We supply bench tools to jewellers, schools and museum workshops. We need a self-acting spirit blowpipe lamp: a spirit flame boils more spirit, and the vapour blows that flame into a long, hot dart for small soldering and assaying, with both hands free.

1. Volume: 300 a year.
2. Fuel: ethanol only. No pump, gas or mains.
3. Blast: at least 0.75 kW for 20 minutes on one boiler charge. The wick flame lasts at least 60 minutes on one filling.
4. The blast can be adjusted while lit, and stays as set.
5. The flame can be put out at once without blowing, and the fuel opening is shut when the lamp is stored.
6. If the outlet blocks, pressure is released below 1.25 bar, away from flame and hands. Everything under pressure withstands a 4 bar water test.
7. A boiler left to run dry over the flame, at about 300 °C, must not come apart or leak.
8. The outlet can be cleared by the user.
9. The filled lamp stands on a 15 degree slope in any direction, at any setting.
10. Filling stops itself at a safe level. No spirit may run out at the flame on a bench 5 degrees out of level.
11. Size: at most 280 mm high at any setting and 225 mm long, on a base of at most 65 mm square.
12. Empty mass: at most 650 g.
13. Looks: classical bench apparatus of about 1820. Modern safety parts stay out of the front view.

The maker is a small instrument works that turns, mills, bends, solders and finishes metal. It can call on foundries, laser cutters, spinners, stampers, moulders, platers, spring makers and fastener stockists.

## Design

**What the blast demands**

Ethanol gives about 27 kJ/g, so 0.75 kW needs 1.7 g a minute. Twenty minutes takes at least 34 g, or 43 ml. I plan a 60 ml charge in a boiler about half full, so that vapour leaves well above the liquid.

At 0.2 bar the vapour has a density of 1.87 kg/m³ and leaves at about 146 m/s. A 0.45 mm jet passes 0.8 × 0.159 mm² × 1.87 × 146 = 0.035 g/s, or 2.1 g a minute. That is 0.94 kW. Boiling it takes 0.035 × 840 = 29 W, a fraction of the wick flame's estimated 110 W.

The other load cases are 4 bar in the boiler, 300 °C when dry, and tipping with the boiler full and raised.

**One flame, with the boiler hung over it**

| Choice | Alternative | Why it loses |
|---|---|---|
| One flame heats the boiler and feeds the dart | A second burner under the boiler | Another 0.25 g a minute for an hour needs 19 ml more fuel, and a second opening to shut |
| Spherical boiler | Flat-ended can, also 62 mm across and 0.8 mm thick | Its end sees 0.75 × 0.4 × (30.2/0.8)² = 430 MPa at 4 bar; annealed copper yields |
| Flat wick, slot 12.5 × 1.8 mm | Round wick of equal section, 5.4 mm | Its mouth lies 3.6 mm lower, which uses up over half the margin above the spirit |
| Hollow plinth, 64.5 mm wide | The same mass on a 58 mm base | The raised lamp would tip at about 15 degrees, with no margin; a solid plinth 58 mm wide would weigh 271 g and bring the lamp to about 845 g |

The urn is boat-shaped, with the wick in its spout and the filler neck on its axis. The sphere hangs above the spout. Its vapour tube arches over the back and returns between sphere and neck, and the jet leaves 20 mm above the wick and just behind it, aimed forward and 20 degrees down. A bronze serpent rises from the urn's stern to carry the boiler, and its mass behind partly balances the sphere in front.

**A boiler that may be blocked or run dry**

The sphere is 62 mm across with a 0.8 mm copper wall and holds 115 ml. At 4 bar the wall sees 0.4 × 30.6/(2 × 0.8) = 8 MPa. The upper half's rim is rolled over the lower half's flange and then silver brazed, so the fold carries load as well as the filler.

The sphere unscrews from an M8 × 1 collar for filling. A graphite fibre washer seals it, because it bears the heat of a dry boiler. The collar's lower end is 22 mm above a 60 ml charge.

The relief valve sits on the back, 65 degrees from upright and turned 20 degrees away from the thumbscrew. Straight back and 40 degrees from upright, it would blow at the tube's arch, about 36 mm away. Its inlet lies about 10 mm above a 60 ml charge, and clears it on a 15 degree slope too. A 4 mm ball closes a 3 mm bore. The spring is compressed 2.25 mm at 0.32 N/mm, so it presses with 0.72 N, and 0.72/7.07 mm² = 1.0 bar. The cap's head seats on the body, so the setting can't be screwed shut. Vapour leaves through the cap's key hole, to the rear and 25 degrees upward.

**Setting the blast by height**

The tube carries an arm with an oblong stem, 4.8 × 6.8 mm, in a 5 × 7 mm socket in the serpent's jaws. The stem can't turn, so the jet stays in line with the spout. An M4 thumbscrew clamps it: 0.1 N m gives 0.1/(0.2 × 0.004) = 125 N, against about 2.2 N of charged boiler and blowpipe. The range is 5 mm down, where the arm lands on the socket, and 28.5 mm up.

**Keeping spirit below the wick**

The wick passes through a slot in a guide under the deck, into a shallow well. Guide, cover and floor shut the well off from the tank. The slot's lowest point is 5.2 mm below the urn's rim.

A tube from the filler neck ends 13 mm below the rim. Once spirit covers its end, the urn's air is trapped and spirit backs up into the neck, where the user sees it. A 0.4 mm pinhole in the deck then lets the tube run down. Even after a brim-full neck the level stays an estimated 6.6 mm under the slot. At 5 degrees it rises at most 49 × tan 5° = 4.3 mm there.

A lid slides 20 mm under the deck, uncovers the whole well, and snuffs the flame when shut. A leaf spring holds it where it is left.

**Pieces for 300 lamps a year**

This volume pays for wax dies and spinning formers, not press tools.

| Pieces | Material | Process | What it asks of the shape |
|---|---|---|---|
| Plinth, lid guide, arm | Brass C360 | Milled from bar | Inside radii, open pockets |
| Pedestal, urn bowl | Brass CC754S | Investment cast, seats machined | 1.5 mm bowl wall; shallow lattice with sloping flanks |
| Serpent | Phosphor bronze | Investment cast, drilled, broached | Through hole for the broach |
| Deck | Brass C260 | Spun, trimmed, pierced | Gentle cone; openings cut after forming |
| Boiler halves | Copper | Spun | Round shape, uniform wall |
| Vapour tube, filler tube | Brass C260 | Bent; sawn | One bend radius; square ends |
| Neck ring, filler cap, collar, bush, jet pipe, jet tip, valve body and cap, height screw | Brass C360 | Turned | Thread reliefs, 0.1 mm solder gaps on diameter |
| Lid, guide cover, well floor | Brass C260 | Laser cut | Flat outlines |
| Knob | Brass C260 | Turned from square bar, riveted | Ductile shank |
| Lid spring | Stainless 301 | Cut and bent | One bend |
| Valve spring | Inconel X-750 | Coiled, age hardened | Spring index 11 |

Bought: M5 × 45 bolt with plain and spring washers, 1/2 inch flat wick, 4 mm stainless ball, graphite fibre washer; and, packed with the lamp, a steel pin with a wooden handle and a 60 ml measure.

**Heat first, springs and wick last**

1. Braze bush and valve body into the upper shell, roll and braze the seam, then fit ball, spring and valve cap.
2. Try the collar in its own boiler and mark it, so that the valve ends up at the back, 20 degrees away from the thumbscrew's side. Braze collar, jet pipe and arm to the tube, then screw in the jet tip.
3. Join boiler and blowpipe. Stop the jet and water test at 4 bar with the ball held down by a pin through the key hole, then check the opening pressure.
4. Braze guide, floor and cover; neck and filler tube; then both groups to the deck, and the serpent to the bowl, all with hard filler. Braze deck to bowl last, with easy filler, so that the earlier seams stay solid.
5. Bolt urn, pedestal and plinth together from below.
6. Feed in the wick, slide the leaf and then the lid, with its knob riveted on, in through the window, and screw on the filler cap.
7. Drop the stem into its socket and clamp it.

**Check against the brief**

| Need | Verdict |
|---|---|
| 1 Volume | Met: no process needs more than 300 a year |
| 2 Fuel | Met: ethanol only |
| 3 Blast and flame | To be tested: 0.94 kW; 47 g/2.1 = 22 minutes; wick about 80 minutes |
| 4 Adjustment | Missed: 33.5 mm of height, clamped, but arm and tube are hot while lit, so the user needs a cloth to move them. Arm and thumbscrew need wooden grips, to be tested for heat; their shape has to be worked out, so that a hand on the arm stays out of the valve's vapour |
| 5 Putting out | Lid covers the well; snuffing to be tested, since the hot boiler goes on blowing vapour for a while |
| 6 Pressure | Opens at 1.0 bar by calculation; 8 MPa in the shell at 4 bar; every boiler to be tested. The vent's line clears the tube by 62 × sin 20° - 3.25 = 18 mm and leads away from the thumbscrew, but it passes about 29 mm beside the arm and 21 mm above it, so where the vapour goes, and whether a hand on the arm stays clear, is to be tested too, with new and with settled washers: a collar washer 0.06 mm thicker than the first would turn the vent 21.6 degrees back, onto the tube. So the collar needs a metal stop that fixes the boiler's turn whatever the washer's thickness; its shape has to be worked out |
| 7 Running dry | To be tested. Seams, washer and valve spring suit 300 °C |
| 8 Clearing | Met: the jet tip unscrews by 3.2 mm flats |
| 9 Slope | To be tested: centre of mass about 90 mm up and 5 mm forward when raised, so atan(27.5/90) = 17 degrees |
| 10 Level | Missed: by geometry one filling stays below the slot at 5 degrees, but slow or repeated filling can defeat the stop, so a float is needed. The boiler has no stop at all: will the buyer take a measured charge there, or must a stop be worked out? |
| 11 Size | Met: 220 mm high as set, 248.5 mm raised; 200 mm long; 64.5 mm base |
| 12 Mass | Missed: about 707 g, of which the hollow plinth is 133 g. A plinth lighter by another 57 g would bring the lamp to 650 g, but raised it would tip at about 15.7 degrees, with hardly a margin, and grips and float will add to the mass. Will the buyer take 707 g and what these add? |
| 13 Looks | Missed once the washer settles: from the front, as drawn, the valve's outer edge lies 45.8 × sin 31.6° + 4.5 × cos 31.6° = 27.8 mm from the sphere's centre, hidden behind its 31 mm radius. But each 0.01 mm that the collar's washer settles turns the valve 3.6 degrees further aside, and beyond 28 degrees its edge shows, after only (28 - 20)/3.6 × 0.01 = 0.02 mm. The collar's stop (need 6) must prevent that. The height screw shows below the sphere when the boiler is fully raised |

**Weak spots**

- The mass buys stability.
- The wick is at least 30 mm below the sphere, because the jet passes between them. Heating up will be slow.
- The boiler doesn't stop its own filling. At about 86 ml, or 67 ml on a 15 degree slope, spirit covers the relief valve's inlet, and the valve would throw out liquid. So the charge must be measured, and a 60 ml measure is packed with each lamp.
- A dry boiler may bring the valve spring to about 275 °C. Stainless 316 has its limit at 250 °C; beyond it the spring would relax, which lowers the opening pressure. So it is coiled from Inconel X-750, with a free length of 8.1 mm for 1.0 bar.
- Filling in a slow trickle, or topping up again and again, can defeat the level stop. A float must shut the filler tube at the safe level; its size has to be worked out, and it takes some of the spirit's room. The float, the wooden grips and the collar's stop are not yet in the model that follows. All three hold up its release, and so do the buyer's answers on the mass and on the boiler's measured charge.
- The lid's knob gets hot and has to be pushed with a metal pin, which is not part of the lamp. A steel one, 200 mm long with a wooden handle, is packed with each lamp, to be kept beside it. Whether that length holds the hand clear of the flame is to be tested.

design.py (build123d, millimetres) builds the pieces and their assembly, and ends with product, the parts list, where each made piece names the folder of its shop programs. Its other words: bodies: what moves as one, the first standing still; joins: how the copies of a body hold; joints: a tree, each at 0 in the pose drawn; after: joints that move first; holds_by: the pair that keeps a setting, or hand, or load; flexible: thin and springy; stops: copies that meet at the end of a range; springs: their two ends; cables: drawn only; order: each copy with the way it comes from, and how far; show: about six seconds of the product at work; set: formed after fitting; comes_out: pulls right out; in_place: wound, tied or threaded where it sits; yearly: how many are made in a year; spec: the ratings, loads, sizes and flows of such a product; turn: leaves its place by turning. Part 1 of 2:

FILE: design.py
"""Self-acting spirit blowpipe lamp. The spout points to -y."""
from math import atan, cos, degrees, pi, radians, sin, sqrt, tan

from build123d import *


HEIGHT = 220
SOLDER_GAP = 0.1  # on a diameter
SLIP = 0.2  # play of an easy fit
BREAK = 0.3  # edge break

# Plinth and bolt
PLINTH_W, PLINTH_TOP_W, PLINTH_H = 64.5, 60.5, 10.5
PLINTH_POCKET_W, PLINTH_POCKET_H, PLINTH_POCKET_R, PLINTH_BOSS_D = 56.5, 8.5, 5, 20  # hollow from below, with a boss round the bolt
COUNTERBORE_D, COUNTERBORE_H = 14, 6.5
BOLT_D, BOLT_PITCH, BOLT_L, BOLT_HOLE, BOLT_AF, BOLT_HEAD_H = 5, 0.8, 45, 5.5, 8, 3.5  # M5
WASHER_D, WASHER_HOLE, WASHER_T, LOCK_D, LOCK_HOLE, LOCK_T = 10, 5.3, 1, 9.2, 5.6, 1.2  # plain washer, and spring washer drawn flat and unsplit

# Pedestal, heights above the plinth
PEDESTAL_H = 34
FOOT_RING, FOOT_Z, FOOT_ROUND = 20.3, 1.3, 5.5  # centre and radius of the foot's quarter round
CROWN_RING, CROWN_Z, CROWN_ROUND = 8.2, 31.5, 3.5  # the same of the top collar
STEP_R, STEP_Z, STEP_BEAD = 19.8, 7.5, 1.2  # a bead runs round the edge of the trumpet
TRUMPET = [(STEP_R - STEP_BEAD, STEP_Z), (13, 9.8), (8.5, 12.5), (6, 16), (5, 21), (5.1, 26.5)]
BAND_R, BAND_Z, COVE_R, COVE_Z = 5.5, 27, 7, 29.2
HOLLOW = [(5, 0), (5.3, 9.2), (21.8, 4.5), (23.8, 0)]
FOOT_CELLS, FOOT_ROWS, FOOT_RIB, FOOT_RELIEF = 36, (-9, 12, 33, 54, 75), 0.3, 0.4  # rows in degrees up the round
CROWN_CELLS, CROWN_ROWS, CROWN_RIB, CROWN_RELIEF = 30, (10, 27), 0.2, 0.3
PELLET_R, FLANK = 1, 56  # flanks flat enough to leave the wax die

# Urn bowl, heights from its rim
URN_R, URN_DEPTH, URN_WALL, URN_FILLET = 30, 33, 1.5, 1
SPOUT_R, SPOUT_DEPTH, SPOUT_Y, KEEL_Y = 12, 16.5, -56, -44  # the sides close in until SPOUT_Y, the keel rises until KEEL_Y
SEAT_D, SEAT_H, SEAT_Z = 18, 4, -33.5
RIM_Z = PLINTH_H + PEDESTAL_H - SEAT_Z
SPIGOT_D, SPIGOT_L, SPIGOT_HOLE_L = 9, 3.5, 4
SPIGOT_Z = SEAT_Z - SPIGOT_L
BOSS_H, BOLT_THREAD_L, BOLT_DRILL, BOLT_DRILL_L = 12.5, 11.2, 4.2, 13.5
LUG_D, LUG_Y, LUG_Z, PEG_D, PEG_CAST_D, PEG_L = 11, 39, -8, 7, 8, 7

# Deck, neck and filler cap
DECK_T, DECK_RISE, CONE_R, CONE_TOP_R, DECK_BEND = 1, 13, 27.5, 13.2, 2  # on the underside
WINDOW_W, WINDOW_FRONT, WINDOW_BACK, WINDOW_FRONT_R, WINDOW_BACK_R = 14.5, -61.5, -31, 3.5, 1
NECK_Z = RIM_Z + DECK_T + DECK_RISE
NECK_D, NECK_H, NECK_BEAD_D, NECK_BEAD_R = 26, 4, 27.4, 1.5
NECK_THREAD_D, NECK_PITCH, NECK_SPIGOT_D, NECK_SPIGOT_L = 18, 1, 21, 7.5  # M18 x 1
NECK_THREAD_L, NECK_CUP_H, DIP_SOCKET_L = 7, 8.5, 2  # the neck is a cup, with the filler tube in its floor
DIP_D, DIP_WALL, DIP_Y = 10, 0.5, 3  # the filler tube stands aft of the axis, clear of the lid guide
LEVEL_Z = RIM_Z - 13  # the tube's lower end: here the spirit traps the urn's air and backs up into the neck
DIP_L = NECK_Z - NECK_SPIGOT_L + DIP_SOCKET_L - LEVEL_Z
BLEED_D, BLEED_Y = 0.4, 17  # a pinhole behind the neck lets the tube run down after filling, and warm air out
CONE_SLOPE = DECK_RISE / (CONE_R - CONE_TOP_R)
BLEED = Pos(0, BLEED_Y, (CONE_R - BLEED_Y) * CONE_SLOPE) * Rot(-degrees(atan(CONE_SLOPE)), 0, 0)
CAP_D, CAP_EDGE, CAP_RISE = 24, 1.8, 4
CAP_ARC = (CAP_D**2 / 4 + (CAP_RISE - CAP_EDGE) ** 2) / (2 * (CAP_RISE - CAP_EDGE))
CAP_THREAD_L, CAP_HOLLOW_D, CAP_HOLLOW_L, VENT_D = 5.5, 14, 6.5, 1

# Lid and knob
LID_T, LID_SIDE_PLAY, LID_PLAY, LID_TRAVEL = 1, 0.3, 0.1, 20
LID_W = WINDOW_W - LID_SIDE_PLAY
LID_TAIL, LID_TILT = 6, 5.5  # the lid goes in through the window, tilted, with its tail under the guide's cover
LID_BACK = WINDOW_BACK + LID_TAIL
KNOB_Y, KNOB_FOOT_W, KNOB_FOOT_H, BALL_D, BALL_NECK, BALL_COVE = -58.3, 5.5, 1.1, 4.5, 2.6, 0.6
RIVET_D, RIVET_HOLE, RIVET_HEAD = 2, 2.1, 3.3
FINIAL_R = BALL_NECK / 2 + BALL_COVE
FINIAL_Z = BALL_COVE + sqrt((BALL_D / 2 + BALL_COVE) ** 2 - FINIAL_R**2)
FINIAL_H = FINIAL_Z + BALL_D / 2
FINIAL_BLEND = Vector(0, FINIAL_Z) + Vector(FINIAL_R, BALL_COVE - FINIAL_Z).normalized() * BALL_D / 2

# Lid guide, friction spring and wick, depths from the rim. Guide, cover and floor shut channel and well off from the tank
GUIDE_WALL, GUIDE_T, COVER_T = 2, 3.4, 0.5
CHANNEL_BACK = LID_BACK + LID_TRAVEL
GUIDE_W, GUIDE_FRONT, GUIDE_BACK = WINDOW_W + 2 * GUIDE_WALL, WINDOW_FRONT - GUIDE_WALL, CHANNEL_BACK + GUIDE_WALL
LID_Z = -COVER_T - LID_T
CHANNEL_H, SLOT_H, SLOT_FRONT = LID_PLAY - LID_Z, 2.2, -37  # the slot is deeper, for the tail of the tilted lid
LEAF_L, LEAF_W, LEAF_T, LEAF_BEND, LEAF_Y, LEAF_FREE = 16, 5, 0.1, 0.5, WINDOW_BACK + 4, 14  # bent 14 degrees further than it sits: 0.9 N on the lid
RECESS_L, RECESS_W, RECESS_H, RECESS_R = LEAF_L + 1.5, LEAF_W + 1, 2.6, 1
LEAF_RISE = RECESS_H + LID_Z - LEAF_T
WICK_W, WICK_T, WICK_SQUEEZE, WICK_END_L = 12.7, 2, 0.2, 13  # a 1/2 inch flat wick, squeezed in its slot
WICK_OUT, WICK_PULL = 3, 6  # 3 to 9 mm of it burn, all below the lid
WELL_Y, WELL_L, WELL_R, WELL_WALL, WELL_BACK, FLOOR_LAP = -54.5, 11, 2.5, 2.5, -41, 1.5  # the wick's slot runs through the thick back wall
WELL_W, WELL_H = WICK_W - WICK_SQUEEZE, GUIDE_T + WICK_T - WICK_SQUEEZE  # well and slot share one floor, high above the spirit
WELL_FRONT, WICK_MOUTH = WELL_Y - WELL_L / 2, Vector(0, WELL_Y + WELL_L / 2, -(GUIDE_T + WELL_H) / 2)
WICK_WAY = Vector(0, -1, 0)
WICK_RUN = [(-31, -7, (0, 3, -2)), (-22, -15, (0, 1, -1)), (-9, -26, (0, 2, -1))]  # y, z and heading down to the urn's floor

# Boiler, heights from its centre
BOILER_Y, BOILER_Z, BOILER_R, BOILER_T = -54, 141, 31, 0.8
BEAD_R, BEAD_BEND, BEAD_LIP = 31.9, 0.9, 0.5  # centre of the rolled edge, mean radius into it, length tucked under
FILLER_D, FILLER_PITCH, FILLER_L = 8, 1, 11  # M8 x 1
SEAL_D, SEAL_T, GLAND_D, GLAND_L = 11, 1, 11.1, 0.8  # a graphite fibre washer, which bears the 300 C of a boiler run dry
COLLAR_D, COLLAR_H, COLLAR_TOP_D, COLLAR_SLOPE_H = 13, 8, 10.5, 2.2
FLANGE_R = BOILER_R - BOILER_T - SOLDER_GAP / 2  # the flanges of bush and valve lap the inside of the shell
BUSH_H, BUSH_Z = 4, sqrt(FLANGE_R**2 - (COLLAR_D / 2) ** 2)
BUSH_FLANGE_D, BUSH_FLANGE_H, BUSH_TAIL_D = 21, 2.2, 12
SEAL_Z = BUSH_Z + BUSH_H - GLAND_L
COLLAR_Z = SEAL_Z + SEAL_T
COLLAR_BORE, COLLAR_SOCKET_L = 4, 5.5

# Vapour tube and jet
TUBE_D, TUBE_WALL, TUBE_BEND = 6.5, 1.2, 31  # one section up to the jet pipe, which carries the taper
TUBE_START_Z = BOILER_Z + COLLAR_Z + COLLAR_H - COLLAR_SOCKET_L
ARCH_Z = HEIGHT - TUBE_D / 2 - TUBE_BEND
LEG_Y, LEG_Z, TUBE_END_L, JET_DIP = BOILER_Y + 2 * TUBE_BEND, 137, 10, 20
PIPE_L, PIPE_FLARE_L, PIPE_ROOT_D, PIPE_END_D = 25, 1.5, 5, 3.6
PIPE_SPIGOT_D, PIPE_SPIGOT_L, PIPE_BORE, PIPE_BORE_L, PIPE_THREAD_L = 4.2, 5, 2.5, 17, 6.5
TIP_L, TIP_NOSE_R, JET_D, JET_L = 4, 1.2, 0.45, 1.2
TIP_THREAD_D, TIP_PITCH, TIP_THREAD_L, TIP_BORE = 2.5, 0.45, 5, 1  # M2.5: the tip unscrews to be cleared
TIP_AF, TIP_FLAT_Z, TIP_FLAT_L = 3.2, 0.5, 2  # two shallow spanner flats behind the round nose
JET_WAY = Vector(0, -cos(radians(JET_DIP)), -sin(radians(JET_DIP)))
BEND_END = Vector(0, LEG_Y - TUBE_BEND * (1 - sin(radians(JET_DIP))), LEG_Z - TUBE_BEND * cos(radians(JET_DIP)))
TUBE_END = BEND_END + JET_WAY * TUBE_END_L

# Relief valve on the back of the boiler, heights from its flange
VALVE_TILT, VALVE_TURN = 65, 20  # low enough to hide behind the sphere, and turned aside to blow past the vapour tube
VALVE_D, VALVE_H, VALVE_FLANGE_D, VALVE_FLANGE_H = 9, 14, 16, 1.8
VALVE_BORE, VALVE_FLOOR, VALVE_BALL_D, VALVE_LIFT = 3, 1.5, 4, 1  # the bore is reamed after brazing, and a tap on the ball coins its edge to a seat
VALVE_THREAD_D, VALVE_PITCH, VALVE_THREAD_L = 6, 0.75, 8
VALVE_CAP_L, VALVE_CAP_H, POCKET_D, POCKET_L = 6.5, 2, 3.8, 2.5  # the cap's head seats on the body, so the setting is fixed
KEY_AF, KEY_PILOT = 2.5, 2.6  # the key's hole is the vent, and blows to the rear
SPRING_D, SPRING_WIRE, SPRING_COILS, SPRING_FREE = 3.6, 0.3, 7, 8.1  # 0.7 N as fitted: opens at 1 bar
VALVE_BALL_Z = VALVE_FLOOR + sqrt(VALVE_BALL_D**2 - VALVE_BORE**2) / 2
SPRING_Z = VALVE_BALL_Z + sqrt(VALVE_BALL_D**2 - (SPRING_D - 2 * SPRING_WIRE) ** 2) / 2
SPRING_L = VALVE_H - VALVE_CAP_L + POCKET_L - SPRING_Z
VALVE_R = sqrt(FLANGE_R**2 - (VALVE_D / 2) ** 2)

# Serpent, arm and height screw
SOCKET_Y, SOCKET_Z, SOCKET_D, SOCKET_H = 26, 139, 13, 15
MORTISE_W, MORTISE_L, MORTISE_PILOT, MORTISE_MOUTH = 5, 7, 5.2, 9  # oblong, so that the stem can't go in crosswise
TAIL_AT, SPINE = (LUG_Y, RIM_Z + LUG_Z), [(40, -20), (42, 110), (40, 90), (22, 35), (22, -35)]  # radius and turn of each arc
TAIL_D, BELLY_D, THROAT_D = 8.5, 8, 7
HEAD = [(51, 4, 4), (46.5, 10.5, 9), (42, 12, 10), (37.5, 10.5, 9), (33, 8.5, 8), (28.5, 7, 7.5)]  # y, width, height
EYE_D, EYE_AT, MOUTH_Y, MOUTH_H = 3, (4, 39, 2.3), 41, 3
SCREW_D, SCREW_PITCH, SCREW_L, SCREW_HEAD_D, SCREW_HEAD_H, SCREW_BOSS_D, SCREW_BOSS_X = 4, 0.7, 9, 12, 3, 8, 9
ARM_T, ARM_H, ARM_R, SADDLE_H, SADDLE_FRONT, SADDLE_L = MORTISE_W - SLIP, 8, 2, 14, 2.5, 7
STEM_W, STEM_L, STEM_LEAD = MORTISE_L - SLIP, 44, 1
LIFT_DOWN = 5
ARM_Z = SOCKET_Z + SOCKET_H / 2 + LIFT_DOWN
ARM_L = SOCKET_Y - LEG_Y
LIFT_UP = STEM_L - LIFT_DOWN - STEM_LEAD - (SOCKET_H + SCREW_D) / 2  # the whole tip of the screw still bears on the stem

RELIEF, SHORT_RELIEF = 2, 1.5  # a thread's relief, in pitches
ON_END = (Align.CENTER, Align.CENTER, Align.MIN)


def barrel(d, z0, z1, mode=Mode.ADD):
    """A cylinder on the z axis."""
    with Locations((0, 0, z0)):
        Cylinder(d / 2, z1 - z0, align=ON_END, mode=mode)


def bore(d, z0, z1):
    barrel(d, z0, z1, Mode.SUBTRACT)


def point_length(d):
    """Length of a twist drill's point."""
    return d / 2 / tan(radians(59))


def drilled(d, depth, mouth):
    """A blind hole with its drill point, from the plane mouth along its normal."""
    with Locations(mouth):
        bore(d, 0, depth)
        with Locations((0, 0, depth)):
            Cone(d / 2, 0, point_length(d), align=ON_END, mode=Mode.SUBTRACT)


def rim_at(part, z):
    """The largest circular edge at height z."""
    return part.edges().filter_by(GeomType.CIRCLE).filter_by_position(Axis.Z, z - 0.01, z + 0.01).sort_by(SortBy.RADIUS)[-1]


def root_d(d, pitch):
    """Diameter of a thread's relief."""
    return round(d - 1.3 * pitch, 1)


def male_thread(part, d, pitch, length, relief=RELIEF):
    """A threaded end below z = 0, with its relief and lead-in."""
    barrel(root_d(d, pitch), -relief * pitch, 0)
    barrel(d, -length, -relief * pitch)
    chamfer(rim_at(part, -length), (d - root_d(d, pitch)) / 2)


def make_plinth():
    with BuildPart() as plinth:
        with BuildSketch():
            Rectangle(PLINTH_W, PLINTH_W)
        with BuildSketch(Plane.XY.offset(PLINTH_H)):
            Rectangle(PLINTH_TOP_W, PLINTH_TOP_W)
        loft(ruled=True)
        with BuildSketch():
            RectangleRounded(PLINTH_POCKET_W, PLINTH_POCKET_W, PLINTH_POCKET_R)
            Circle(PLINTH_BOSS_D / 2, mode=Mode.SUBTRACT)
        extrude(amount=PLINTH_POCKET_H, mode=Mode.SUBTRACT)
        bore(COUNTERBORE_D, 0, COUNTERBORE_H)
        bore(BOLT_HOLE, 0, PLINTH_H)
    return plinth.part


def lattice(ring, z, radius, count, rows, rib, relief, pellet=0):
    """The sunk diamonds that leave a lattice of ribs on a quarter round, with a pellet in each."""
    cells = []
    for k, row in enumerate(rows):
        normal = Vector(cos(radians(row)), 0, sin(radians(row)))
        centre = Vector(ring, 0, z) + normal * radius
        w, h = pi * centre.X / count - 0.7 * rib, radians(rows[1] - rows[0]) * radius - 0.7 * rib
        with BuildPart() as cell:
            with BuildSketch():
                Polygon((w, 0), (0, h), (-w, 0), (0, -h))
            extrude(amount=-relief, taper=FLANK)
            if pellet:
                with Locations((0, 0, -pellet - 0.1)):
                    Sphere(pellet, mode=Mode.SUBTRACT)
        place = Plane(centre + normal * 0.05, x_dir=(0, 1, 0), z_dir=normal).location
        cells += [Rot(0, 0, (n + k / 2 + 0.25) * 360 / count) * place * cell.part for n in range(count)]
    return cells


def make_pedestal(machined=True):
    foot_r = FOOT_RING + sqrt(FOOT_ROUND**2 - FOOT_Z**2)
    crown_top = (CROWN_RING + sqrt(CROWN_ROUND**2 - (PEDESTAL_H - CROWN_Z) ** 2), PEDESTAL_H)
    crown_under = (CROWN_RING + sqrt(CROWN_ROUND**2 - 1), CROWN_Z - 1)
    with BuildPart() as pedestal:
        with BuildSketch(Plane.XZ):
            with BuildLine():
                Polyline(crown_top, (0, PEDESTAL_H), (0, 0), HOLLOW[0])
                FilletPolyline(*HOLLOW, radius=2)
                Line(HOLLOW[-1], (foot_r, 0))
                RadiusArc((foot_r, 0), (FOOT_RING, FOOT_Z + FOOT_ROUND), -FOOT_ROUND)
                Polyline((FOOT_RING, FOOT_Z + FOOT_ROUND), (STEP_R, FOOT_Z + FOOT_ROUND), (STEP_R, STEP_Z))
                SagittaArc((STEP_R, STEP_Z), TRUMPET[0], -STEP_BEAD / 3)
                Spline(*TRUMPET)
                Line(TRUMPET[-1], (BAND_R, BAND_Z))
                RadiusArc((BAND_R, BAND_Z), (COVE_R, COVE_Z), CROWN_ROUND)
                Polyline((COVE_R, COVE_Z), (COVE_R, COVE_Z + 0.5), crown_under)
                RadiusArc(crown_under, crown_top, -CROWN_ROUND)
            make_face()
        revolve(axis=Axis.Z)
        if machined:
            bore(BOLT_HOLE, 0, PEDESTAL_H)
            bore(SPIGOT_D, PEDESTAL_H - SPIGOT_HOLE_L, PEDESTAL_H)
        add(lattice(FOOT_RING, FOOT_Z, FOOT_ROUND, FOOT_CELLS, FOOT_ROWS, FOOT_RIB, FOOT_RELIEF, PELLET_R)
            + lattice(CROWN_RING, CROWN_Z, CROWN_ROUND, CROWN_CELLS, CROWN_ROWS, CROWN_RIB, CROWN_RELIEF), mode=Mode.SUBTRACT)
    return pedestal.part


def eased(y, end_y, start, end):
    """A size that passes smoothly from start at y = 0 to end at end_y."""
    return start + (end - start) * (1 - cos(pi * min(y / end_y, 1))) / 2


def hull(inset=0):
    """The urn's boat shape below z = 0: a round stern, a waist that narrows to the spout, a round nose."""
    with BuildPart() as boat:
        for y in (SPOUT_Y * k / 14 for k in range(15)):
            with BuildSketch(Plane.XZ.offset(-y)):
                with BuildLine():
                    arc = EllipticalCenterArc((0, 0), eased(y, SPOUT_Y, URN_R, SPOUT_R) - inset, eased(y, KEEL_Y, URN_DEPTH, SPOUT_DEPTH) - inset, 180, arc_size=180)
                    Line(arc @ 1, arc @ 0)
                make_face()
        loft()
        for y, r, depth, side in ((0, URN_R, URN_DEPTH, 1), (SPOUT_Y, SPOUT_R, SPOUT_DEPTH, -1)):
            with BuildSketch(Plane.XZ.offset(-y)):
                Ellipse(r - inset, depth - inset)
                Rectangle(r, depth, align=(Align.MIN if side > 0 else Align.MAX, Align.MAX), mode=Mode.INTERSECT)
            revolve(axis=Axis((0, y, 0), (0, 0, 1)), revolution_arc=180)
    return boat.part


def root_of(part, axis, d):
    """The edges along which a round boss of diameter d meets the curved wall."""
    wall = [edge for face in part.faces() if face.geom_type in (GeomType.BSPLINE, GeomType.REVOLUTION) for edge in face.edges()]
    return [edge for edge in wall if all(abs((edge @ t - axis.position).cross(axis.direction).length - d / 2) < 0.001 for t in (0.2, 0.5, 0.8))]

def make_bowl(machined=True):
    with BuildPart() as bowl:
        add(hull())
        barrel(SEAT_D, SEAT_Z, SEAT_Z + SEAT_H)
        with Locations(Plane((0, 0, LUG_Z), z_dir=(0, 1, 0))):
            barrel(LUG_D, URN_R / 2, LUG_Y)  # takes the serpent's tail
        add(hull(URN_WALL), mode=Mode.SUBTRACT)
        barrel(SPIGOT_D, SEAT_Z + 1, SEAT_Z + BOSS_H)  # keeps the bolt's thread blind
        barrel(SPIGOT_D - SLIP, SPIGOT_Z, SEAT_Z)
        for axis, d in ((Axis.Z, SEAT_D), (Axis.Z, SPIGOT_D), (Axis((0, 0, LUG_Z), (0, 1, 0)), LUG_D)):
            fillet(root_of(bowl, axis, d), URN_FILLET)
        if machined:
            drilled(BOLT_DRILL, BOLT_DRILL_L, Plane.XY.offset(SPIGOT_Z))
            bore(BOLT_D, SPIGOT_Z, SPIGOT_Z + BOLT_THREAD_L)
            drilled(PEG_D + SOLDER_GAP, PEG_L + 0.5, Plane((0, LUG_Y, LUG_Z), z_dir=(0, -1, 0)))
    return bowl.part


def deck_line(reach):
    """The deck's underside from the axis out to reach."""
    with BuildLine() as line:
        FilletPolyline((0, DECK_RISE), (CONE_TOP_R, DECK_RISE), (CONE_R, 0), (reach, 0), radius=DECK_BEND + DECK_T)
    return line.wire()


def make_deck():
    reach = SPOUT_R - SPOUT_Y + 2
    with BuildPart() as deck:
        with BuildSketch(Plane.XZ):
            with BuildLine():
                offset(deck_line(reach), DECK_T, side=Side.LEFT)
            make_face()
        revolve(axis=Axis.Z)
        with BuildSketch():
            add(hull().faces().filter_by(Plane.XY))
        extrude(amount=2 * DECK_RISE, dir=(0, 0, 1), mode=Mode.INTERSECT)
        with BuildSketch() as window:
            with Locations((0, WINDOW_FRONT)):
                Rectangle(WINDOW_W, WINDOW_BACK - WINDOW_FRONT, align=(Align.CENTER, Align.MIN))
            fillet(window.vertices().group_by(Axis.Y)[0], WINDOW_FRONT_R)
            fillet(window.vertices().group_by(Axis.Y)[-1], WINDOW_BACK_R)
            Circle(NECK_SPIGOT_D / 2)
        extrude(amount=2 * DECK_RISE, mode=Mode.SUBTRACT)
        with Locations(BLEED):
            bore(BLEED_D, -DECK_T, 2 * DECK_T)
    return deck.part

def make_neck_ring():
    with BuildPart() as neck:
        barrel(NECK_SPIGOT_D - SOLDER_GAP, -NECK_SPIGOT_L, 0)
        barrel(NECK_D, 0, NECK_H - NECK_BEAD_R)
        with BuildSketch(Plane.XZ) as bead:
            with Locations((0, NECK_H - NECK_BEAD_R)):
                SlotOverall(NECK_BEAD_D, 2 * NECK_BEAD_R)
            split(bisect_by=Plane.YZ)
        revolve(axis=Axis.Z)
        bore(NECK_THREAD_D - NECK_PITCH, NECK_H - NECK_CUP_H, NECK_H)
        bore(NECK_THREAD_D, NECK_H - NECK_THREAD_L, NECK_H)
        with Locations((0, DIP_Y, -NECK_SPIGOT_L)):
            bore(DIP_D + SOLDER_GAP, 0, DIP_SOCKET_L)
            bore(DIP_D - 2 * DIP_WALL, 0, NECK_SPIGOT_L)
    return neck.part


def make_filler_tube():
    return make_ring(DIP_D, DIP_D - 2 * DIP_WALL, DIP_L)


def finial(z):
    """A ball on a coved neck, standing at height z."""
    with BuildLine() as side:
        Polyline((0, FINIAL_H), (0, 0), (FINIAL_R, 0))
        RadiusArc((FINIAL_R, 0), FINIAL_BLEND, BALL_COVE)
        RadiusArc(FINIAL_BLEND, (0, FINIAL_H), -BALL_D / 2)
    revolve(Pos(0, 0, z) * (Plane.XZ * Face(side.wire())), Axis.Z)


def make_filler_cap():
    with BuildPart() as cap:
        with BuildSketch(Plane.XZ):
            with BuildLine():
                Polyline((0, CAP_RISE), (0, 0), (CAP_D / 2, 0), (CAP_D / 2, CAP_EDGE))  # the edge is knurled
                RadiusArc((CAP_D / 2, CAP_EDGE), (0, CAP_RISE), -CAP_ARC)
            make_face()
        revolve(axis=Axis.Z)
        male_thread(cap, NECK_THREAD_D, NECK_PITCH, CAP_THREAD_L, SHORT_RELIEF)
        bore(CAP_HOLLOW_D, -CAP_THREAD_L, CAP_HOLLOW_L - CAP_THREAD_L)
        bore(VENT_D, 0, CAP_RISE)
    return cap.part


def strip(width, front, back, radius=0):
    """A rectangle along the spout, with round corners if they have a radius."""
    with Locations((0, (front + back) / 2)):
        if radius:
            RectangleRounded(width, back - front, radius)
        else:
            Rectangle(width, back - front)


def make_lid():
    with BuildPart() as lid:
        with BuildSketch():
            strip(LID_W, WINDOW_FRONT, LID_BACK, WINDOW_FRONT_R)
        extrude(amount=LID_T)
        with Locations(Plane((0, KNOB_Y, 0), z_dir=(0, 0, -1))):
            CounterSinkHole(RIVET_HOLE / 2, RIVET_HEAD / 2, counter_sink_angle=90)
    return lid.part


def make_knob(tail=0):
    """As riveted, or with a plain tail of that length before riveting."""
    with BuildPart() as knob:
        Box(KNOB_FOOT_W, KNOB_FOOT_W, KNOB_FOOT_H, align=ON_END)
        finial(KNOB_FOOT_H)
        barrel(RIVET_D, -(tail or LID_T), 0)
        if not tail:
            with Locations((0, 0, -LID_T)):
                Cone(RIVET_HEAD / 2, RIVET_D / 2, (RIVET_HEAD - RIVET_D) / 2, align=ON_END)
    return knob.part


def well_outline(margin):
    """The well and the wick's slot behind it, with a margin at the front and sides."""
    with BuildSketch() as outline:
        strip(WELL_W + 2 * margin, WELL_FRONT - margin, WELL_BACK)
        fillet(outline.vertices().group_by(Axis.Y)[0], WELL_R + margin)
    return outline.sketch


def make_lid_guide():
    with BuildPart() as guide:
        with BuildSketch() as plate:
            Polygon((-GUIDE_W / 2, GUIDE_FRONT), (GUIDE_W / 2, GUIDE_FRONT), (GUIDE_W / 2, GUIDE_BACK), (-GUIDE_W / 2, GUIDE_BACK), align=None)
            fillet(plate.vertices().group_by(Axis.Y)[0], WINDOW_FRONT_R + GUIDE_WALL)
        extrude(amount=-GUIDE_T)
        extrude(well_outline(WELL_WALL), amount=-WELL_H - COVER_T)
        extrude(Pos(0, 0, -WELL_H) * well_outline(FLOOR_LAP), amount=-COVER_T, mode=Mode.SUBTRACT)  # rebate for the floor
        extrude(Pos(0, 0, -GUIDE_T) * well_outline(0), amount=GUIDE_T - WELL_H, mode=Mode.SUBTRACT)  # the wick's slot
        for width, front, back, radius, depth in (
                (GUIDE_W, WINDOW_BACK, GUIDE_BACK, 0, COVER_T),  # rebate for the cover
                (WINDOW_W, WINDOW_FRONT, CHANNEL_BACK, WINDOW_FRONT_R, CHANNEL_H),
                (WINDOW_W, SLOT_FRONT, CHANNEL_BACK, WINDOW_FRONT_R, SLOT_H),
                (RECESS_W, LEAF_Y - RECESS_L / 2, LEAF_Y + RECESS_L / 2, RECESS_R, RECESS_H),
                (WELL_W, WELL_FRONT, WICK_MOUTH.Y, WELL_R, WELL_H)):
            with BuildSketch():
                strip(width, front, back, radius)
            extrude(amount=-depth, mode=Mode.SUBTRACT)
    return guide.part


def make_well_floor():
    with BuildPart() as floor:
        extrude(well_outline(FLOOR_LAP - SOLDER_GAP / 2), amount=COVER_T)
    return floor.part


def make_guide_cover():
    with BuildPart() as cover:
        with BuildSketch():
            strip(GUIDE_W, WINDOW_BACK, GUIDE_BACK)
        extrude(amount=COVER_T)
    return cover.part


def make_lid_spring():
    with BuildPart() as leaf:
        with BuildSketch(Plane.YZ):
            with BuildLine():
                FilletPolyline((-LEAF_L / 2, 0), (0, LEAF_RISE), (LEAF_L / 2, 0), radius=LEAF_BEND)
                offset(amount=LEAF_T, side=Side.LEFT)
            make_face()
        extrude(amount=LEAF_W / 2, both=True)
    return leaf.part


def make_wick():
    """The end that lies in the guide's slot; the rest hangs down to the urn's floor."""
    with BuildPart() as end:
        Box(WICK_W, WICK_END_L, WICK_T, align=(Align.CENTER, Align.MIN, Align.CENTER))
    return end.part


def make_serpent(machined=True):
    with BuildLine() as line:
        arc = JernArc(TAIL_AT, (1, 0), *SPINE[0])
        for radius, turn in SPINE[1:]:
            arc = JernArc(arc @ 1, arc % 1, radius, turn)
    spine = Plane.YZ * line.wire()
    with BuildPart() as serpent:
        for t in (k / 24 for k in range(25)):
            with BuildSketch(Plane(spine @ t, x_dir=(1, 0, 0), z_dir=spine % t)):
                Circle((eased(t, 0.5, TAIL_D, BELLY_D) + eased(t**3, 1, 0, THROAT_D - BELLY_D)) / 2)
        loft()
        for y, width, height in HEAD:
            with BuildSketch(Plane((0, y, SOCKET_Z), x_dir=(1, 0, 0), z_dir=(0, -1, 0))):
                Ellipse(width / 2, height / 2)
        loft()
        with Locations(*[(side * EYE_AT[0], EYE_AT[1], SOCKET_Z + EYE_AT[2]) for side in (1, -1)]):
            Sphere(EYE_D / 2)
        with BuildSketch(Plane.YZ):
            with Locations((SOCKET_Y, SOCKET_Z - 1)):
                Polygon((0, -MOUTH_H / 2), (MOUTH_Y - SOCKET_Y, -0.5), (MOUTH_Y - SOCKET_Y, 0.5), (0, MOUTH_H / 2), align=None)
        extrude(amount=SOCKET_D, both=True, mode=Mode.SUBTRACT)
        with Locations(Plane((0, *TAIL_AT), z_dir=(0, -1, 0))):
            barrel(PEG_D if machined else PEG_CAST_D, 0, PEG_L)
        with Locations((0, SOCKET_Y, SOCKET_Z)):
            Cylinder(SOCKET_D / 2, SOCKET_H)
        with Locations(Plane((0, SOCKET_Y, SOCKET_Z), z_dir=(1, 0, 0))):
            barrel(SCREW_BOSS_D, 0, SCREW_BOSS_X)
            fillet(serpent.edges(Select.LAST).filter_by(GeomType.BSPLINE).filter_by_position(Axis.X, SCREW_BOSS_D / 2, SCREW_BOSS_X), 0.6)
            if machined:
                bore(SCREW_D, 0, SCREW_BOSS_X)
        if machined:
            with Locations((0, SOCKET_Y, SOCKET_Z + SOCKET_H / 2)):
                CounterSinkHole(MORTISE_PILOT / 2, MORTISE_MOUTH / 2, counter_sink_angle=90)
                Box(MORTISE_W, MORTISE_L, 2 * SOCKET_H, mode=Mode.SUBTRACT)
    return serpent.part


def make_arm():
    """Origin on the tube's axis, level with the arm's underside."""
    front, stem = SADDLE_FRONT, ARM_L - STEM_W / 2
    with BuildPart() as arm:
        with BuildSketch(Plane.YZ) as side:
            Polygon((front, 0), (stem, 0), (stem, -STEM_L), (stem + STEM_W, -STEM_L), (stem + STEM_W, ARM_H), (SADDLE_L, ARM_H), (SADDLE_L, SADDLE_H), (front, SADDLE_H), align=None)
            fillet(side.vertices().filter_by(lambda v: abs(v.Y - ARM_H) < 0.01), ARM_R)
            with Locations((stem - ARM_R / 2, 0)):
                Circle(ARM_R / 2, mode=Mode.SUBTRACT)  # relief, so that the arm lands flat on the socket
        extrude(amount=ARM_T / 2, both=True)
        chamfer(arm.edges().group_by(Axis.Z)[0], STEM_LEAD)
        bore(TUBE_D + SOLDER_GAP, 0, SADDLE_H)
    return arm.part


def make_height_screw():
    with BuildPart() as screw:
        barrel(SCREW_HEAD_D, 0, SCREW_HEAD_H)  # knurled
        chamfer(screw.edges().filter_by(GeomType.CIRCLE), BREAK)
        male_thread(screw, SCREW_D, SCREW_PITCH, SCREW_L)
    return screw.part


def shell_line(flange_z, rim=None):
    """Mid-wall of a boiler half, from its pole to the flange; the upper half's rim is "rolled" under, or still "open"."""
    mean = BOILER_R - BOILER_T / 2
    bend = Vector(sqrt((mean + BEAD_BEND) ** 2 - (flange_z + BEAD_BEND) ** 2), flange_z + BEAD_BEND)
    with BuildLine() as line:
        dome = RadiusArc((0, mean), bend.normalized() * mean, mean)
        RadiusArc(dome @ 1, (bend.X, flange_z), -BEAD_BEND)
        Line((bend.X, flange_z), (BEAD_R, flange_z))
        if rim:
            RadiusArc((BEAD_R, flange_z), (BEAD_R + BOILER_T, 0), BOILER_T)
        if rim == "rolled":
            RadiusArc((BEAD_R + BOILER_T, 0), (BEAD_R, -flange_z), BOILER_T)
            Line((BEAD_R, -flange_z), (BEAD_R - BEAD_LIP, -flange_z))
        if rim == "open":
            Line((BEAD_R + BOILER_T, 0), (BEAD_R + BOILER_T, -pi / 2 * BOILER_T - BEAD_LIP))
    return line.wire()


def shell_wall(line):
    with BuildSketch() as wall:
        with BuildLine():
            offset(line, BOILER_T / 2, side=Side.LEFT)
        make_face()
        with BuildLine():
            offset(line, BOILER_T / 2, side=Side.RIGHT)
        make_face()
    return Plane.XZ * wall.face()


def make_lower_shell():
    """Drawn pole up, as it is spun."""
    with BuildPart() as shell:
        revolve(shell_wall(shell_line(0)), Axis.Z)
    return shell.part


def make_upper_shell(rim="rolled"):
    with BuildPart() as shell:
        revolve(shell_wall(shell_line(BOILER_T, rim)), Axis.Z)
        bore(COLLAR_D + SOLDER_GAP, 0, BOILER_R + 1)
        with Locations(Rot(-VALVE_TILT, 0, 0)):
            bore(VALVE_D + SOLDER_GAP, 0, BOILER_R + 1)
    return shell.part


def domed_flange(d, depth, centre):
    """A flange below z = 0, curved to the inside of the boiler, whose centre lies that far below."""
    barrel(d, -depth, 0)
    with Locations((0, 0, -centre)):
        Sphere(FLANGE_R, mode=Mode.INTERSECT)


def make_bush():
    with BuildPart() as bush:
        domed_flange(BUSH_FLANGE_D, BUSH_FLANGE_H, BUSH_Z)
        barrel(COLLAR_D, 0, BUSH_H)
        chamfer(rim_at(bush, BUSH_H), BREAK)
        barrel(BUSH_TAIL_D, BUSH_H - FILLER_L, 0)
        bore(FILLER_D, BUSH_H - FILLER_L, BUSH_H)
        bore(GLAND_D, BUSH_H - GLAND_L, BUSH_H)
    return bush.part


def make_collar():
    with BuildPart() as collar:
        barrel(COLLAR_D, 0, COLLAR_H - COLLAR_SLOPE_H)
        chamfer(rim_at(collar, 0), BREAK)
        with Locations((0, 0, COLLAR_H - COLLAR_SLOPE_H)):
            Cone(COLLAR_D / 2, COLLAR_TOP_D / 2, COLLAR_SLOPE_H, align=ON_END)
        male_thread(collar, FILLER_D, FILLER_PITCH, FILLER_L)
        bore(TUBE_D + SOLDER_GAP, COLLAR_H - COLLAR_SOCKET_L, COLLAR_H)
        bore(COLLAR_BORE, -FILLER_L, COLLAR_H)
    return collar.part


def make_vapour_tube():
    with BuildPart() as tube:
        with BuildLine(Plane.YZ):
            Line((BOILER_Y, TUBE_START_Z), (BOILER_Y, ARCH_Z))
            CenterArc((BOILER_Y + TUBE_BEND, ARCH_Z), TUBE_BEND, 180, -180)
            Line((LEG_Y, ARCH_Z), (LEG_Y, LEG_Z))
            CenterArc((LEG_Y - TUBE_BEND, LEG_Z), TUBE_BEND, 0, JET_DIP - 90)
            Line((BEND_END.Y, BEND_END.Z), (TUBE_END.Y, TUBE_END.Z))
        with BuildSketch(Plane((0, BOILER_Y, TUBE_START_Z))):
            Circle(TUBE_D / 2)
            Circle(TUBE_D / 2 - TUBE_WALL, mode=Mode.SUBTRACT)
        sweep()
        drilled(PIPE_SPIGOT_D + SOLDER_GAP, PIPE_SPIGOT_L + 0.5, Plane(TUBE_END, z_dir=-JET_WAY))  # sized for the jet pipe
    return tube.part


def make_jet_pipe():
    with BuildPart() as pipe:
        barrel(PIPE_SPIGOT_D, -PIPE_SPIGOT_L, 0)
        Cone(TUBE_D / 2, PIPE_ROOT_D / 2, PIPE_FLARE_L, align=ON_END)
        with Locations((0, 0, PIPE_FLARE_L)):
            Cone(PIPE_ROOT_D / 2, PIPE_END_D / 2, PIPE_L - PIPE_FLARE_L, align=ON_END)
        drilled(PIPE_BORE, PIPE_BORE_L, Plane.XY.offset(-PIPE_SPIGOT_L))
        bore(TIP_THREAD_D - TIP_PITCH, 0, PIPE_L)
        bore(TIP_THREAD_D, PIPE_L - PIPE_THREAD_L, PIPE_L)
    return pipe.part


def make_jet_tip():
    with BuildPart() as tip:
        barrel(PIPE_END_D, 0, TIP_L)
        fillet(rim_at(tip, TIP_L), TIP_NOSE_R)
        male_thread(tip, TIP_THREAD_D, TIP_PITCH, TIP_THREAD_L)
        drilled(TIP_BORE, TIP_THREAD_L + TIP_L - JET_L, Plane.XY.offset(-TIP_THREAD_L))
        bore(JET_D, 0, TIP_L)
        with Locations((0, 0, TIP_FLAT_Z)), PolarLocations((TIP_AF + PIPE_END_D) / 2, 2):
            Box(PIPE_END_D, PIPE_END_D, TIP_FLAT_L, align=ON_END, mode=Mode.SUBTRACT)
    return tip.part


def make_valve_body():
    with BuildPart() as body:
        domed_flange(VALVE_FLANGE_D, VALVE_FLANGE_H, VALVE_R)
        barrel(VALVE_D, 0, VALVE_H)
        bore(VALVE_BORE, -VALVE_FLANGE_H, VALVE_FLOOR)
        bore(VALVE_THREAD_D - VALVE_PITCH, VALVE_FLOOR, VALVE_H)
        bore(VALVE_THREAD_D, VALVE_H - VALVE_THREAD_L, VALVE_H)
    return body.part


def make_valve_ball():
    with BuildPart() as ball:
        Sphere(VALVE_BALL_D / 2)
    return ball.part


def make_valve_spring():
    return make_ring(SPRING_D, SPRING_D - 2 * SPRING_WIRE, SPRING_L)

def make_valve_cap():
    with BuildPart() as cap:
        barrel(VALVE_D, 0, VALVE_CAP_H)
        chamfer(rim_at(cap, VALVE_CAP_H), BREAK)
        male_thread(cap, VALVE_THREAD_D, VALVE_PITCH, VALVE_CAP_L)
        bore(POCKET_D, -VALVE_CAP_L, POCKET_L - VALVE_CAP_L)
        with BuildSketch():
            Circle(KEY_PILOT / 2)
            RegularPolygon(KEY_AF / 2, 6, major_radius=False)
        extrude(amount=VALVE_CAP_L, both=True, mode=Mode.SUBTRACT)
    return cap.part


def make_ring(d, hole, height):
    with BuildPart() as ring:
        barrel(d, 0, height)
        bore(hole, 0, height)
    return ring.part


def make_bolt():
    with BuildPart() as bolt:
        with BuildSketch():
            RegularPolygon(BOLT_AF / 2, 6, major_radius=False)
        extrude(amount=BOLT_HEAD_H)
        barrel(BOLT_D, -BOLT_L, 0)
        chamfer(rim_at(bolt, -BOLT_L), 0.6)
    return bolt.part


BOLT_Z = COUNTERBORE_H - WASHER_T - LOCK_T
rim = Pos(0, 0, RIM_Z)
boiler = Pos(0, BOILER_Y, BOILER_Z) * Rot(0, 0, VALVE_TURN)
valve = boiler * Rot(-VALVE_TILT, 0, 0) * Pos(0, 0, VALVE_R)
wick = rim * Pos(WICK_MOUTH + WICK_WAY * WICK_OUT)
jet = Pos(TUBE_END) * Rot(90 + JET_DIP, 0, 0)

if __name__ == "__main__":
    assembly = Compound(children=[
        make_plinth(),  # Plinth-1
        Pos(0, 0, COUNTERBORE_H - WASHER_T) * make_ring(WASHER_D, WASHER_HOLE, WASHER_T),  # Washer-1
        Pos(0, 0, BOLT_Z) * make_ring(LOCK_D, LOCK_HOLE, LOCK_T),  # Spring washer-1
        Pos(0, 0, BOLT_Z) * Rot(180, 0, 0) * make_bolt(),  # Bolt-1
        Pos(0, 0, PLINTH_H) * make_pedestal(),  # Pedestal-1
        rim * make_bowl(),  # Bowl-1
        rim * make_deck(),  # Deck-1
        Pos(0, 0, NECK_Z) * make_neck_ring(),  # Neck ring-1
        Pos(0, DIP_Y, LEVEL_Z) * make_filler_tube(),  # Filler tube-1
        Pos(0, 0, NECK_Z + NECK_H) * make_filler_cap(),  # Filler cap-1
        rim * make_lid_guide(),  # Lid guide-1
        rim * Pos(0, 0, -COVER_T) * make_guide_cover(),  # Guide cover-1
        rim * Pos(0, 0, -WELL_H - COVER_T) * make_well_floor(),  # Well floor-1
        rim * Pos(0, LEAF_Y, -RECESS_H) * make_lid_spring(),  # Lid spring-1
        rim * Pos(0, 0, LID_Z) * make_lid(),  # Lid-1
        rim * Pos(0, KNOB_Y, -COVER_T) * make_knob(),  # Knob-1
        wick * make_wick(),  # Wick-1
        make_serpent(),  # Serpent-1
        Pos(ARM_T / 2 + SCREW_L, SOCKET_Y, SOCKET_Z) * Rot(0, 90, 0) * make_height_screw(),  # Height screw-1
        Pos(0, LEG_Y, ARM_Z) * make_arm(),  # Arm-1
        make_vapour_tube(),  # Vapour tube-1
        jet * make_jet_pipe(),  # Jet pipe-1
        jet * Pos(0, 0, PIPE_L) * make_jet_tip(),  # Jet tip-1
        boiler * Pos(0, 0, COLLAR_Z) * make_collar(),  # Collar-1
        boiler * Pos(0, 0, SEAL_Z) * make_ring(SEAL_D, FILLER_D, SEAL_T),  # Collar washer-1
        boiler * Pos(0, 0, BUSH_Z) * make_bush(),  # Bush-1
        boiler * make_upper_shell(),  # Upper shell-1
        boiler * Rot(180, 0, 0) * make_lower_shell(),  # Lower shell-1
        valve * make_valve_body(),  # Valve body-1
        valve * Pos(0, 0, VALVE_BALL_Z) * make_valve_ball(),  # Valve ball-1
        valve * Pos(0, 0, SPRING_Z) * make_valve_spring(),  # Valve spring-1
        valve * Pos(0, 0, VALVE_H) * make_valve_cap(),  # Valve cap-1
    ])


def cut_brass(folder, finish="brass"):
    return {"folder": folder, "material": "brass C360", "finish": finish}


def thread(male, d, pitch, z0, z1):
    return {"threads": [{"male": male, "d": d, "pitch": pitch, "from": [0, 0, z0], "to": [0, 0, z1]}]}


def on_valve(z):
    return (valve * Pos(0, 0, z)).position


UP, DOWN, VALVE_WAY = (0, 0, 1), (0, 0, -1), on_valve(1) - on_valve(0)
VAPOUR = (0, BOILER_Y, BOILER_Z + BOILER_R / 2)
TILTED = Vector(0, -cos(radians(LID_TILT)), sin(radians(LID_TILT)))
PATINA = "#6f655a patinated metal"

product = {
    "name": "Self-acting spirit blowpipe lamp",
    "yearly": 300,
    "pieces": {
        "Plinth": cut_brass("plinth"),
        "Washer": {"bought": "ISO7089 M5"},
        "Spring washer": {"bought": "spring lock washer M5, DIN 127 B, 5.1 x 9.2 x 1.2", "material": "zinc steel", "finish": "zinc steel", "grams": 0.36},
        "Bolt": {"bought": "ISO4017 M5x45"},
        "Pedestal": {"folder": "pedestal", "material": "brass CC754S", "finish": "brass"},
        "Bowl": {"folder": "bowl", "material": "brass CC754S", "finish": PATINA, **thread(False, BOLT_D, BOLT_PITCH, SPIGOT_Z, SPIGOT_Z + BOLT_THREAD_L)},
        "Deck": {"folder": "deck", "material": "brass C260", "finish": PATINA},
        "Neck ring": {**cut_brass("neck_ring", PATINA), **thread(False, NECK_THREAD_D, NECK_PITCH, NECK_H - NECK_THREAD_L, NECK_H)},
        "Filler tube": {"folder": "filler_tube", "material": "brass C260", "finish": "brass"},
        "Filler cap": {**cut_brass("filler_cap", PATINA), **thread(True, NECK_THREAD_D, NECK_PITCH, -CAP_THREAD_L, 0)},
        "Lid guide": cut_brass("lid_guide", PATINA),
        "Guide cover": {"folder": "guide_cover", "material": "brass C260", "finish": "brass"},
        "Well floor": {"folder": "well_floor", "material": "brass C260", "finish": "brass"},
        "Lid spring": {"folder": "lid_spring", "material": "stainless spring steel 301", "finish": "stainless steel", "flexible": True},
        "Lid": {"folder": "lid", "material": "brass C260", "finish": PATINA},
        "Knob": {"folder": "knob", "material": "brass C260", "finish": "brass", "set": True},
        "Wick": {"bought": "flat cotton wick 1/2 inch, 2 thick, cut to length", "material": "cotton fabric", "finish": "white cloth", "grams": 0.7},
        "Serpent": {"folder": "serpent", "material": "phosphor bronze", "finish": "bronze",
                    "threads": [{"male": False, "d": SCREW_D, "pitch": SCREW_PITCH, "from": [MORTISE_W / 2, SOCKET_Y, SOCKET_Z], "to": [SCREW_BOSS_X, SOCKET_Y, SOCKET_Z]}]},
        "Height screw": {**cut_brass("height_screw"), **thread(True, SCREW_D, SCREW_PITCH, -SCREW_L, 0)},
        "Arm": cut_brass("arm"),
        "Vapour tube": {"folder": "vapour_tube", "material": "brass C260", "finish": "brass"},
        "Jet pipe": {**cut_brass("jet_pipe", PATINA), **thread(False, TIP_THREAD_D, TIP_PITCH, PIPE_L - PIPE_THREAD_L, PIPE_L)},
        "Jet tip": {**cut_brass("jet_tip", PATINA), **thread(True, TIP_THREAD_D, TIP_PITCH, -TIP_THREAD_L, 0)},
        "Collar": {**cut_brass("collar"), **thread(True, FILLER_D, FILLER_PITCH, -FILLER_L, 0)},
        "Collar washer": {"bought": "flat sealing washer 8 x 11 x 1, graphite fibre, good to 400 C", "material": "graphite fibre", "finish": "#3a3a3a graphite", "grams": 0.07},
        "Bush": {**cut_brass("bush"), **thread(False, FILLER_D, FILLER_PITCH, BUSH_H - FILLER_L, BUSH_H - GLAND_L)},
        "Upper shell": {"folder": "upper_shell", "material": "copper", "finish": "copper", "set": True},
        "Lower shell": {"folder": "lower_shell", "material": "copper", "finish": "copper"},
        "Valve body": {**cut_brass("valve_body"), **thread(False, VALVE_THREAD_D, VALVE_PITCH, VALVE_H - VALVE_THREAD_L, VALVE_H)},
        "Valve ball": {"bought": "BALL 4", "material": "stainless steel 316", "finish": "stainless steel"},
        "Valve spring": {"folder": "valve_spring", "material": "nickel alloy Inconel X-750", "finish": "stainless steel"},
        "Valve cap": {**cut_brass("valve_cap"), **thread(True, VALVE_THREAD_D, VALVE_PITCH, -VALVE_CAP_L, 0)},
    },
    "bodies": {
        "lamp": ["Plinth-1"],
        "lid": ["Lid-1", "Knob-1"],
        "wick": ["Wick-1"],
        "filler cap": ["Filler cap-1"],
        "height screw": ["Height screw-1"],
        "blowpipe": ["Arm-1", "Vapour tube-1", "Jet pipe-1", "Jet tip-1", "Collar-1"],
        "boiler": ["Bush-1", "Collar washer-1", "Upper shell-1", "Lower shell-1", "Valve body-1", "Valve spring-1", "Valve cap-1"],
        "valve ball": ["Valve ball-1"],
    },
    "joins": [
        ["Guide cover-1", "Lid guide-1", "solder"], ["Lid guide-1", "Deck-1", "solder"], ["Guide cover-1", "Deck-1", "solder"],
        ["Well floor-1", "Lid guide-1", "solder"], ["Filler tube-1", "Neck ring-1", "solder"],
        ["Neck ring-1", "Deck-1", "solder"], ["Serpent-1", "Bowl-1", "solder"],  # these seven with hard filler, solid to 745 C
        ["Deck-1", "Bowl-1", "solder"],  # last, with easy filler, which runs at 660 C
        ["Knob-1", "Lid-1", "stake"], ["Arm-1", "Vapour tube-1", "solder"], ["Jet pipe-1", "Vapour tube-1", "solder"],
        ["Collar-1", "Vapour tube-1", "solder"],  # first tried in its own boiler and marked, so that the valve ends up at the back
        ["Bush-1", "Upper shell-1", "solder"], ["Valve body-1", "Upper shell-1", "solder"], ["Upper shell-1", "Lower shell-1", "solder"],
    ],
    "joints": [
        {"name": "lid", "type": "slide", "on": "lamp", "moves": "lid", "at": [0, KNOB_Y, RIM_Z], "axis": [0, 1, 0], "range": [0, LID_TRAVEL],
         "holds_by": ["Lid spring-1", "Lid-1"]},
        {"name": "wick", "type": "slide", "on": "lamp", "moves": "wick", "at": wick.position, "axis": -WICK_WAY, "range": [-WICK_PULL, WICK_OUT + WELL_L],
         "after": {"lid": LID_TRAVEL}, "holds_by": ["Wick-1", "Lid guide-1"], "comes_out": True},  # drawn forward with a pin before it is lit; backward it comes out
        {"name": "clamp", "type": "screw", "on": "lamp", "moves": "height screw", "at": [SCREW_BOSS_X, SOCKET_Y, SOCKET_Z], "axis": [1, 0, 0],
         "pitch": SCREW_PITCH, "range": [0, 360 * (SCREW_BOSS_X - ARM_T / 2) / SCREW_PITCH], "comes_out": True},
        {"name": "lift", "type": "slide", "on": "lamp", "moves": "blowpipe", "at": [0, SOCKET_Y, SOCKET_Z], "axis": UP, "range": [-LIFT_DOWN, LIFT_UP],
         "after": {"clamp": 180}, "holds_by": ["Height screw-1", "Arm-1"], "comes_out": True},
        {"name": "unscrew", "type": "screw", "on": "blowpipe", "moves": "boiler", "at": [0, BOILER_Y, BOILER_Z + BUSH_Z], "axis": DOWN,
         "pitch": FILLER_PITCH, "range": [0, 360 * FILLER_L / FILLER_PITCH], "holds_by": ["Collar washer-1", "Collar-1"], "comes_out": True},
        {"name": "relief", "type": "slide", "on": "boiler", "moves": "valve ball", "at": on_valve(VALVE_BALL_Z), "axis": VALVE_WAY, "range": [0, VALVE_LIFT],
         "holds_by": "load"},
        {"name": "fill", "type": "screw", "on": "lamp", "moves": "filler cap", "at": [0, 0, NECK_Z], "axis": UP,
         "pitch": NECK_PITCH, "range": [0, 360 * CAP_THREAD_L / NECK_PITCH], "comes_out": True},
    ],
    "stops": [
        {"joint": "lid", "at": 0, "between": ["Lid-1", "Lid guide-1"]},
        {"joint": "lid", "at": LID_TRAVEL, "between": ["Lid-1", "Lid guide-1"]},
        {"joint": "clamp", "at": 0, "between": ["Height screw-1", "Arm-1"]},
        {"joint": "lift", "at": -LIFT_DOWN, "between": ["Arm-1", "Serpent-1"]},
        {"joint": "unscrew", "at": 0, "between": ["Collar washer-1", "Collar-1"]},
        {"joint": "relief", "at": 0, "between": ["Valve ball-1", "Valve body-1"]},
        {"joint": "fill", "at": 0, "between": ["Filler cap-1", "Neck ring-1"]},
    ],
    "springs": [{"copy": "Valve spring-1", "from": ["valve ball", on_valve(SPRING_Z)], "to": ["boiler", on_valve(SPRING_Z + SPRING_L)]}],
    "cables": [
        {"d": WICK_T, "finish": "white cloth",
         "through": [["wick", wick.position - WICK_WAY * WICK_END_L, -WICK_WAY], *[["lamp", [0, y, RIM_Z + z], way] for y, z, way in WICK_RUN]]}],
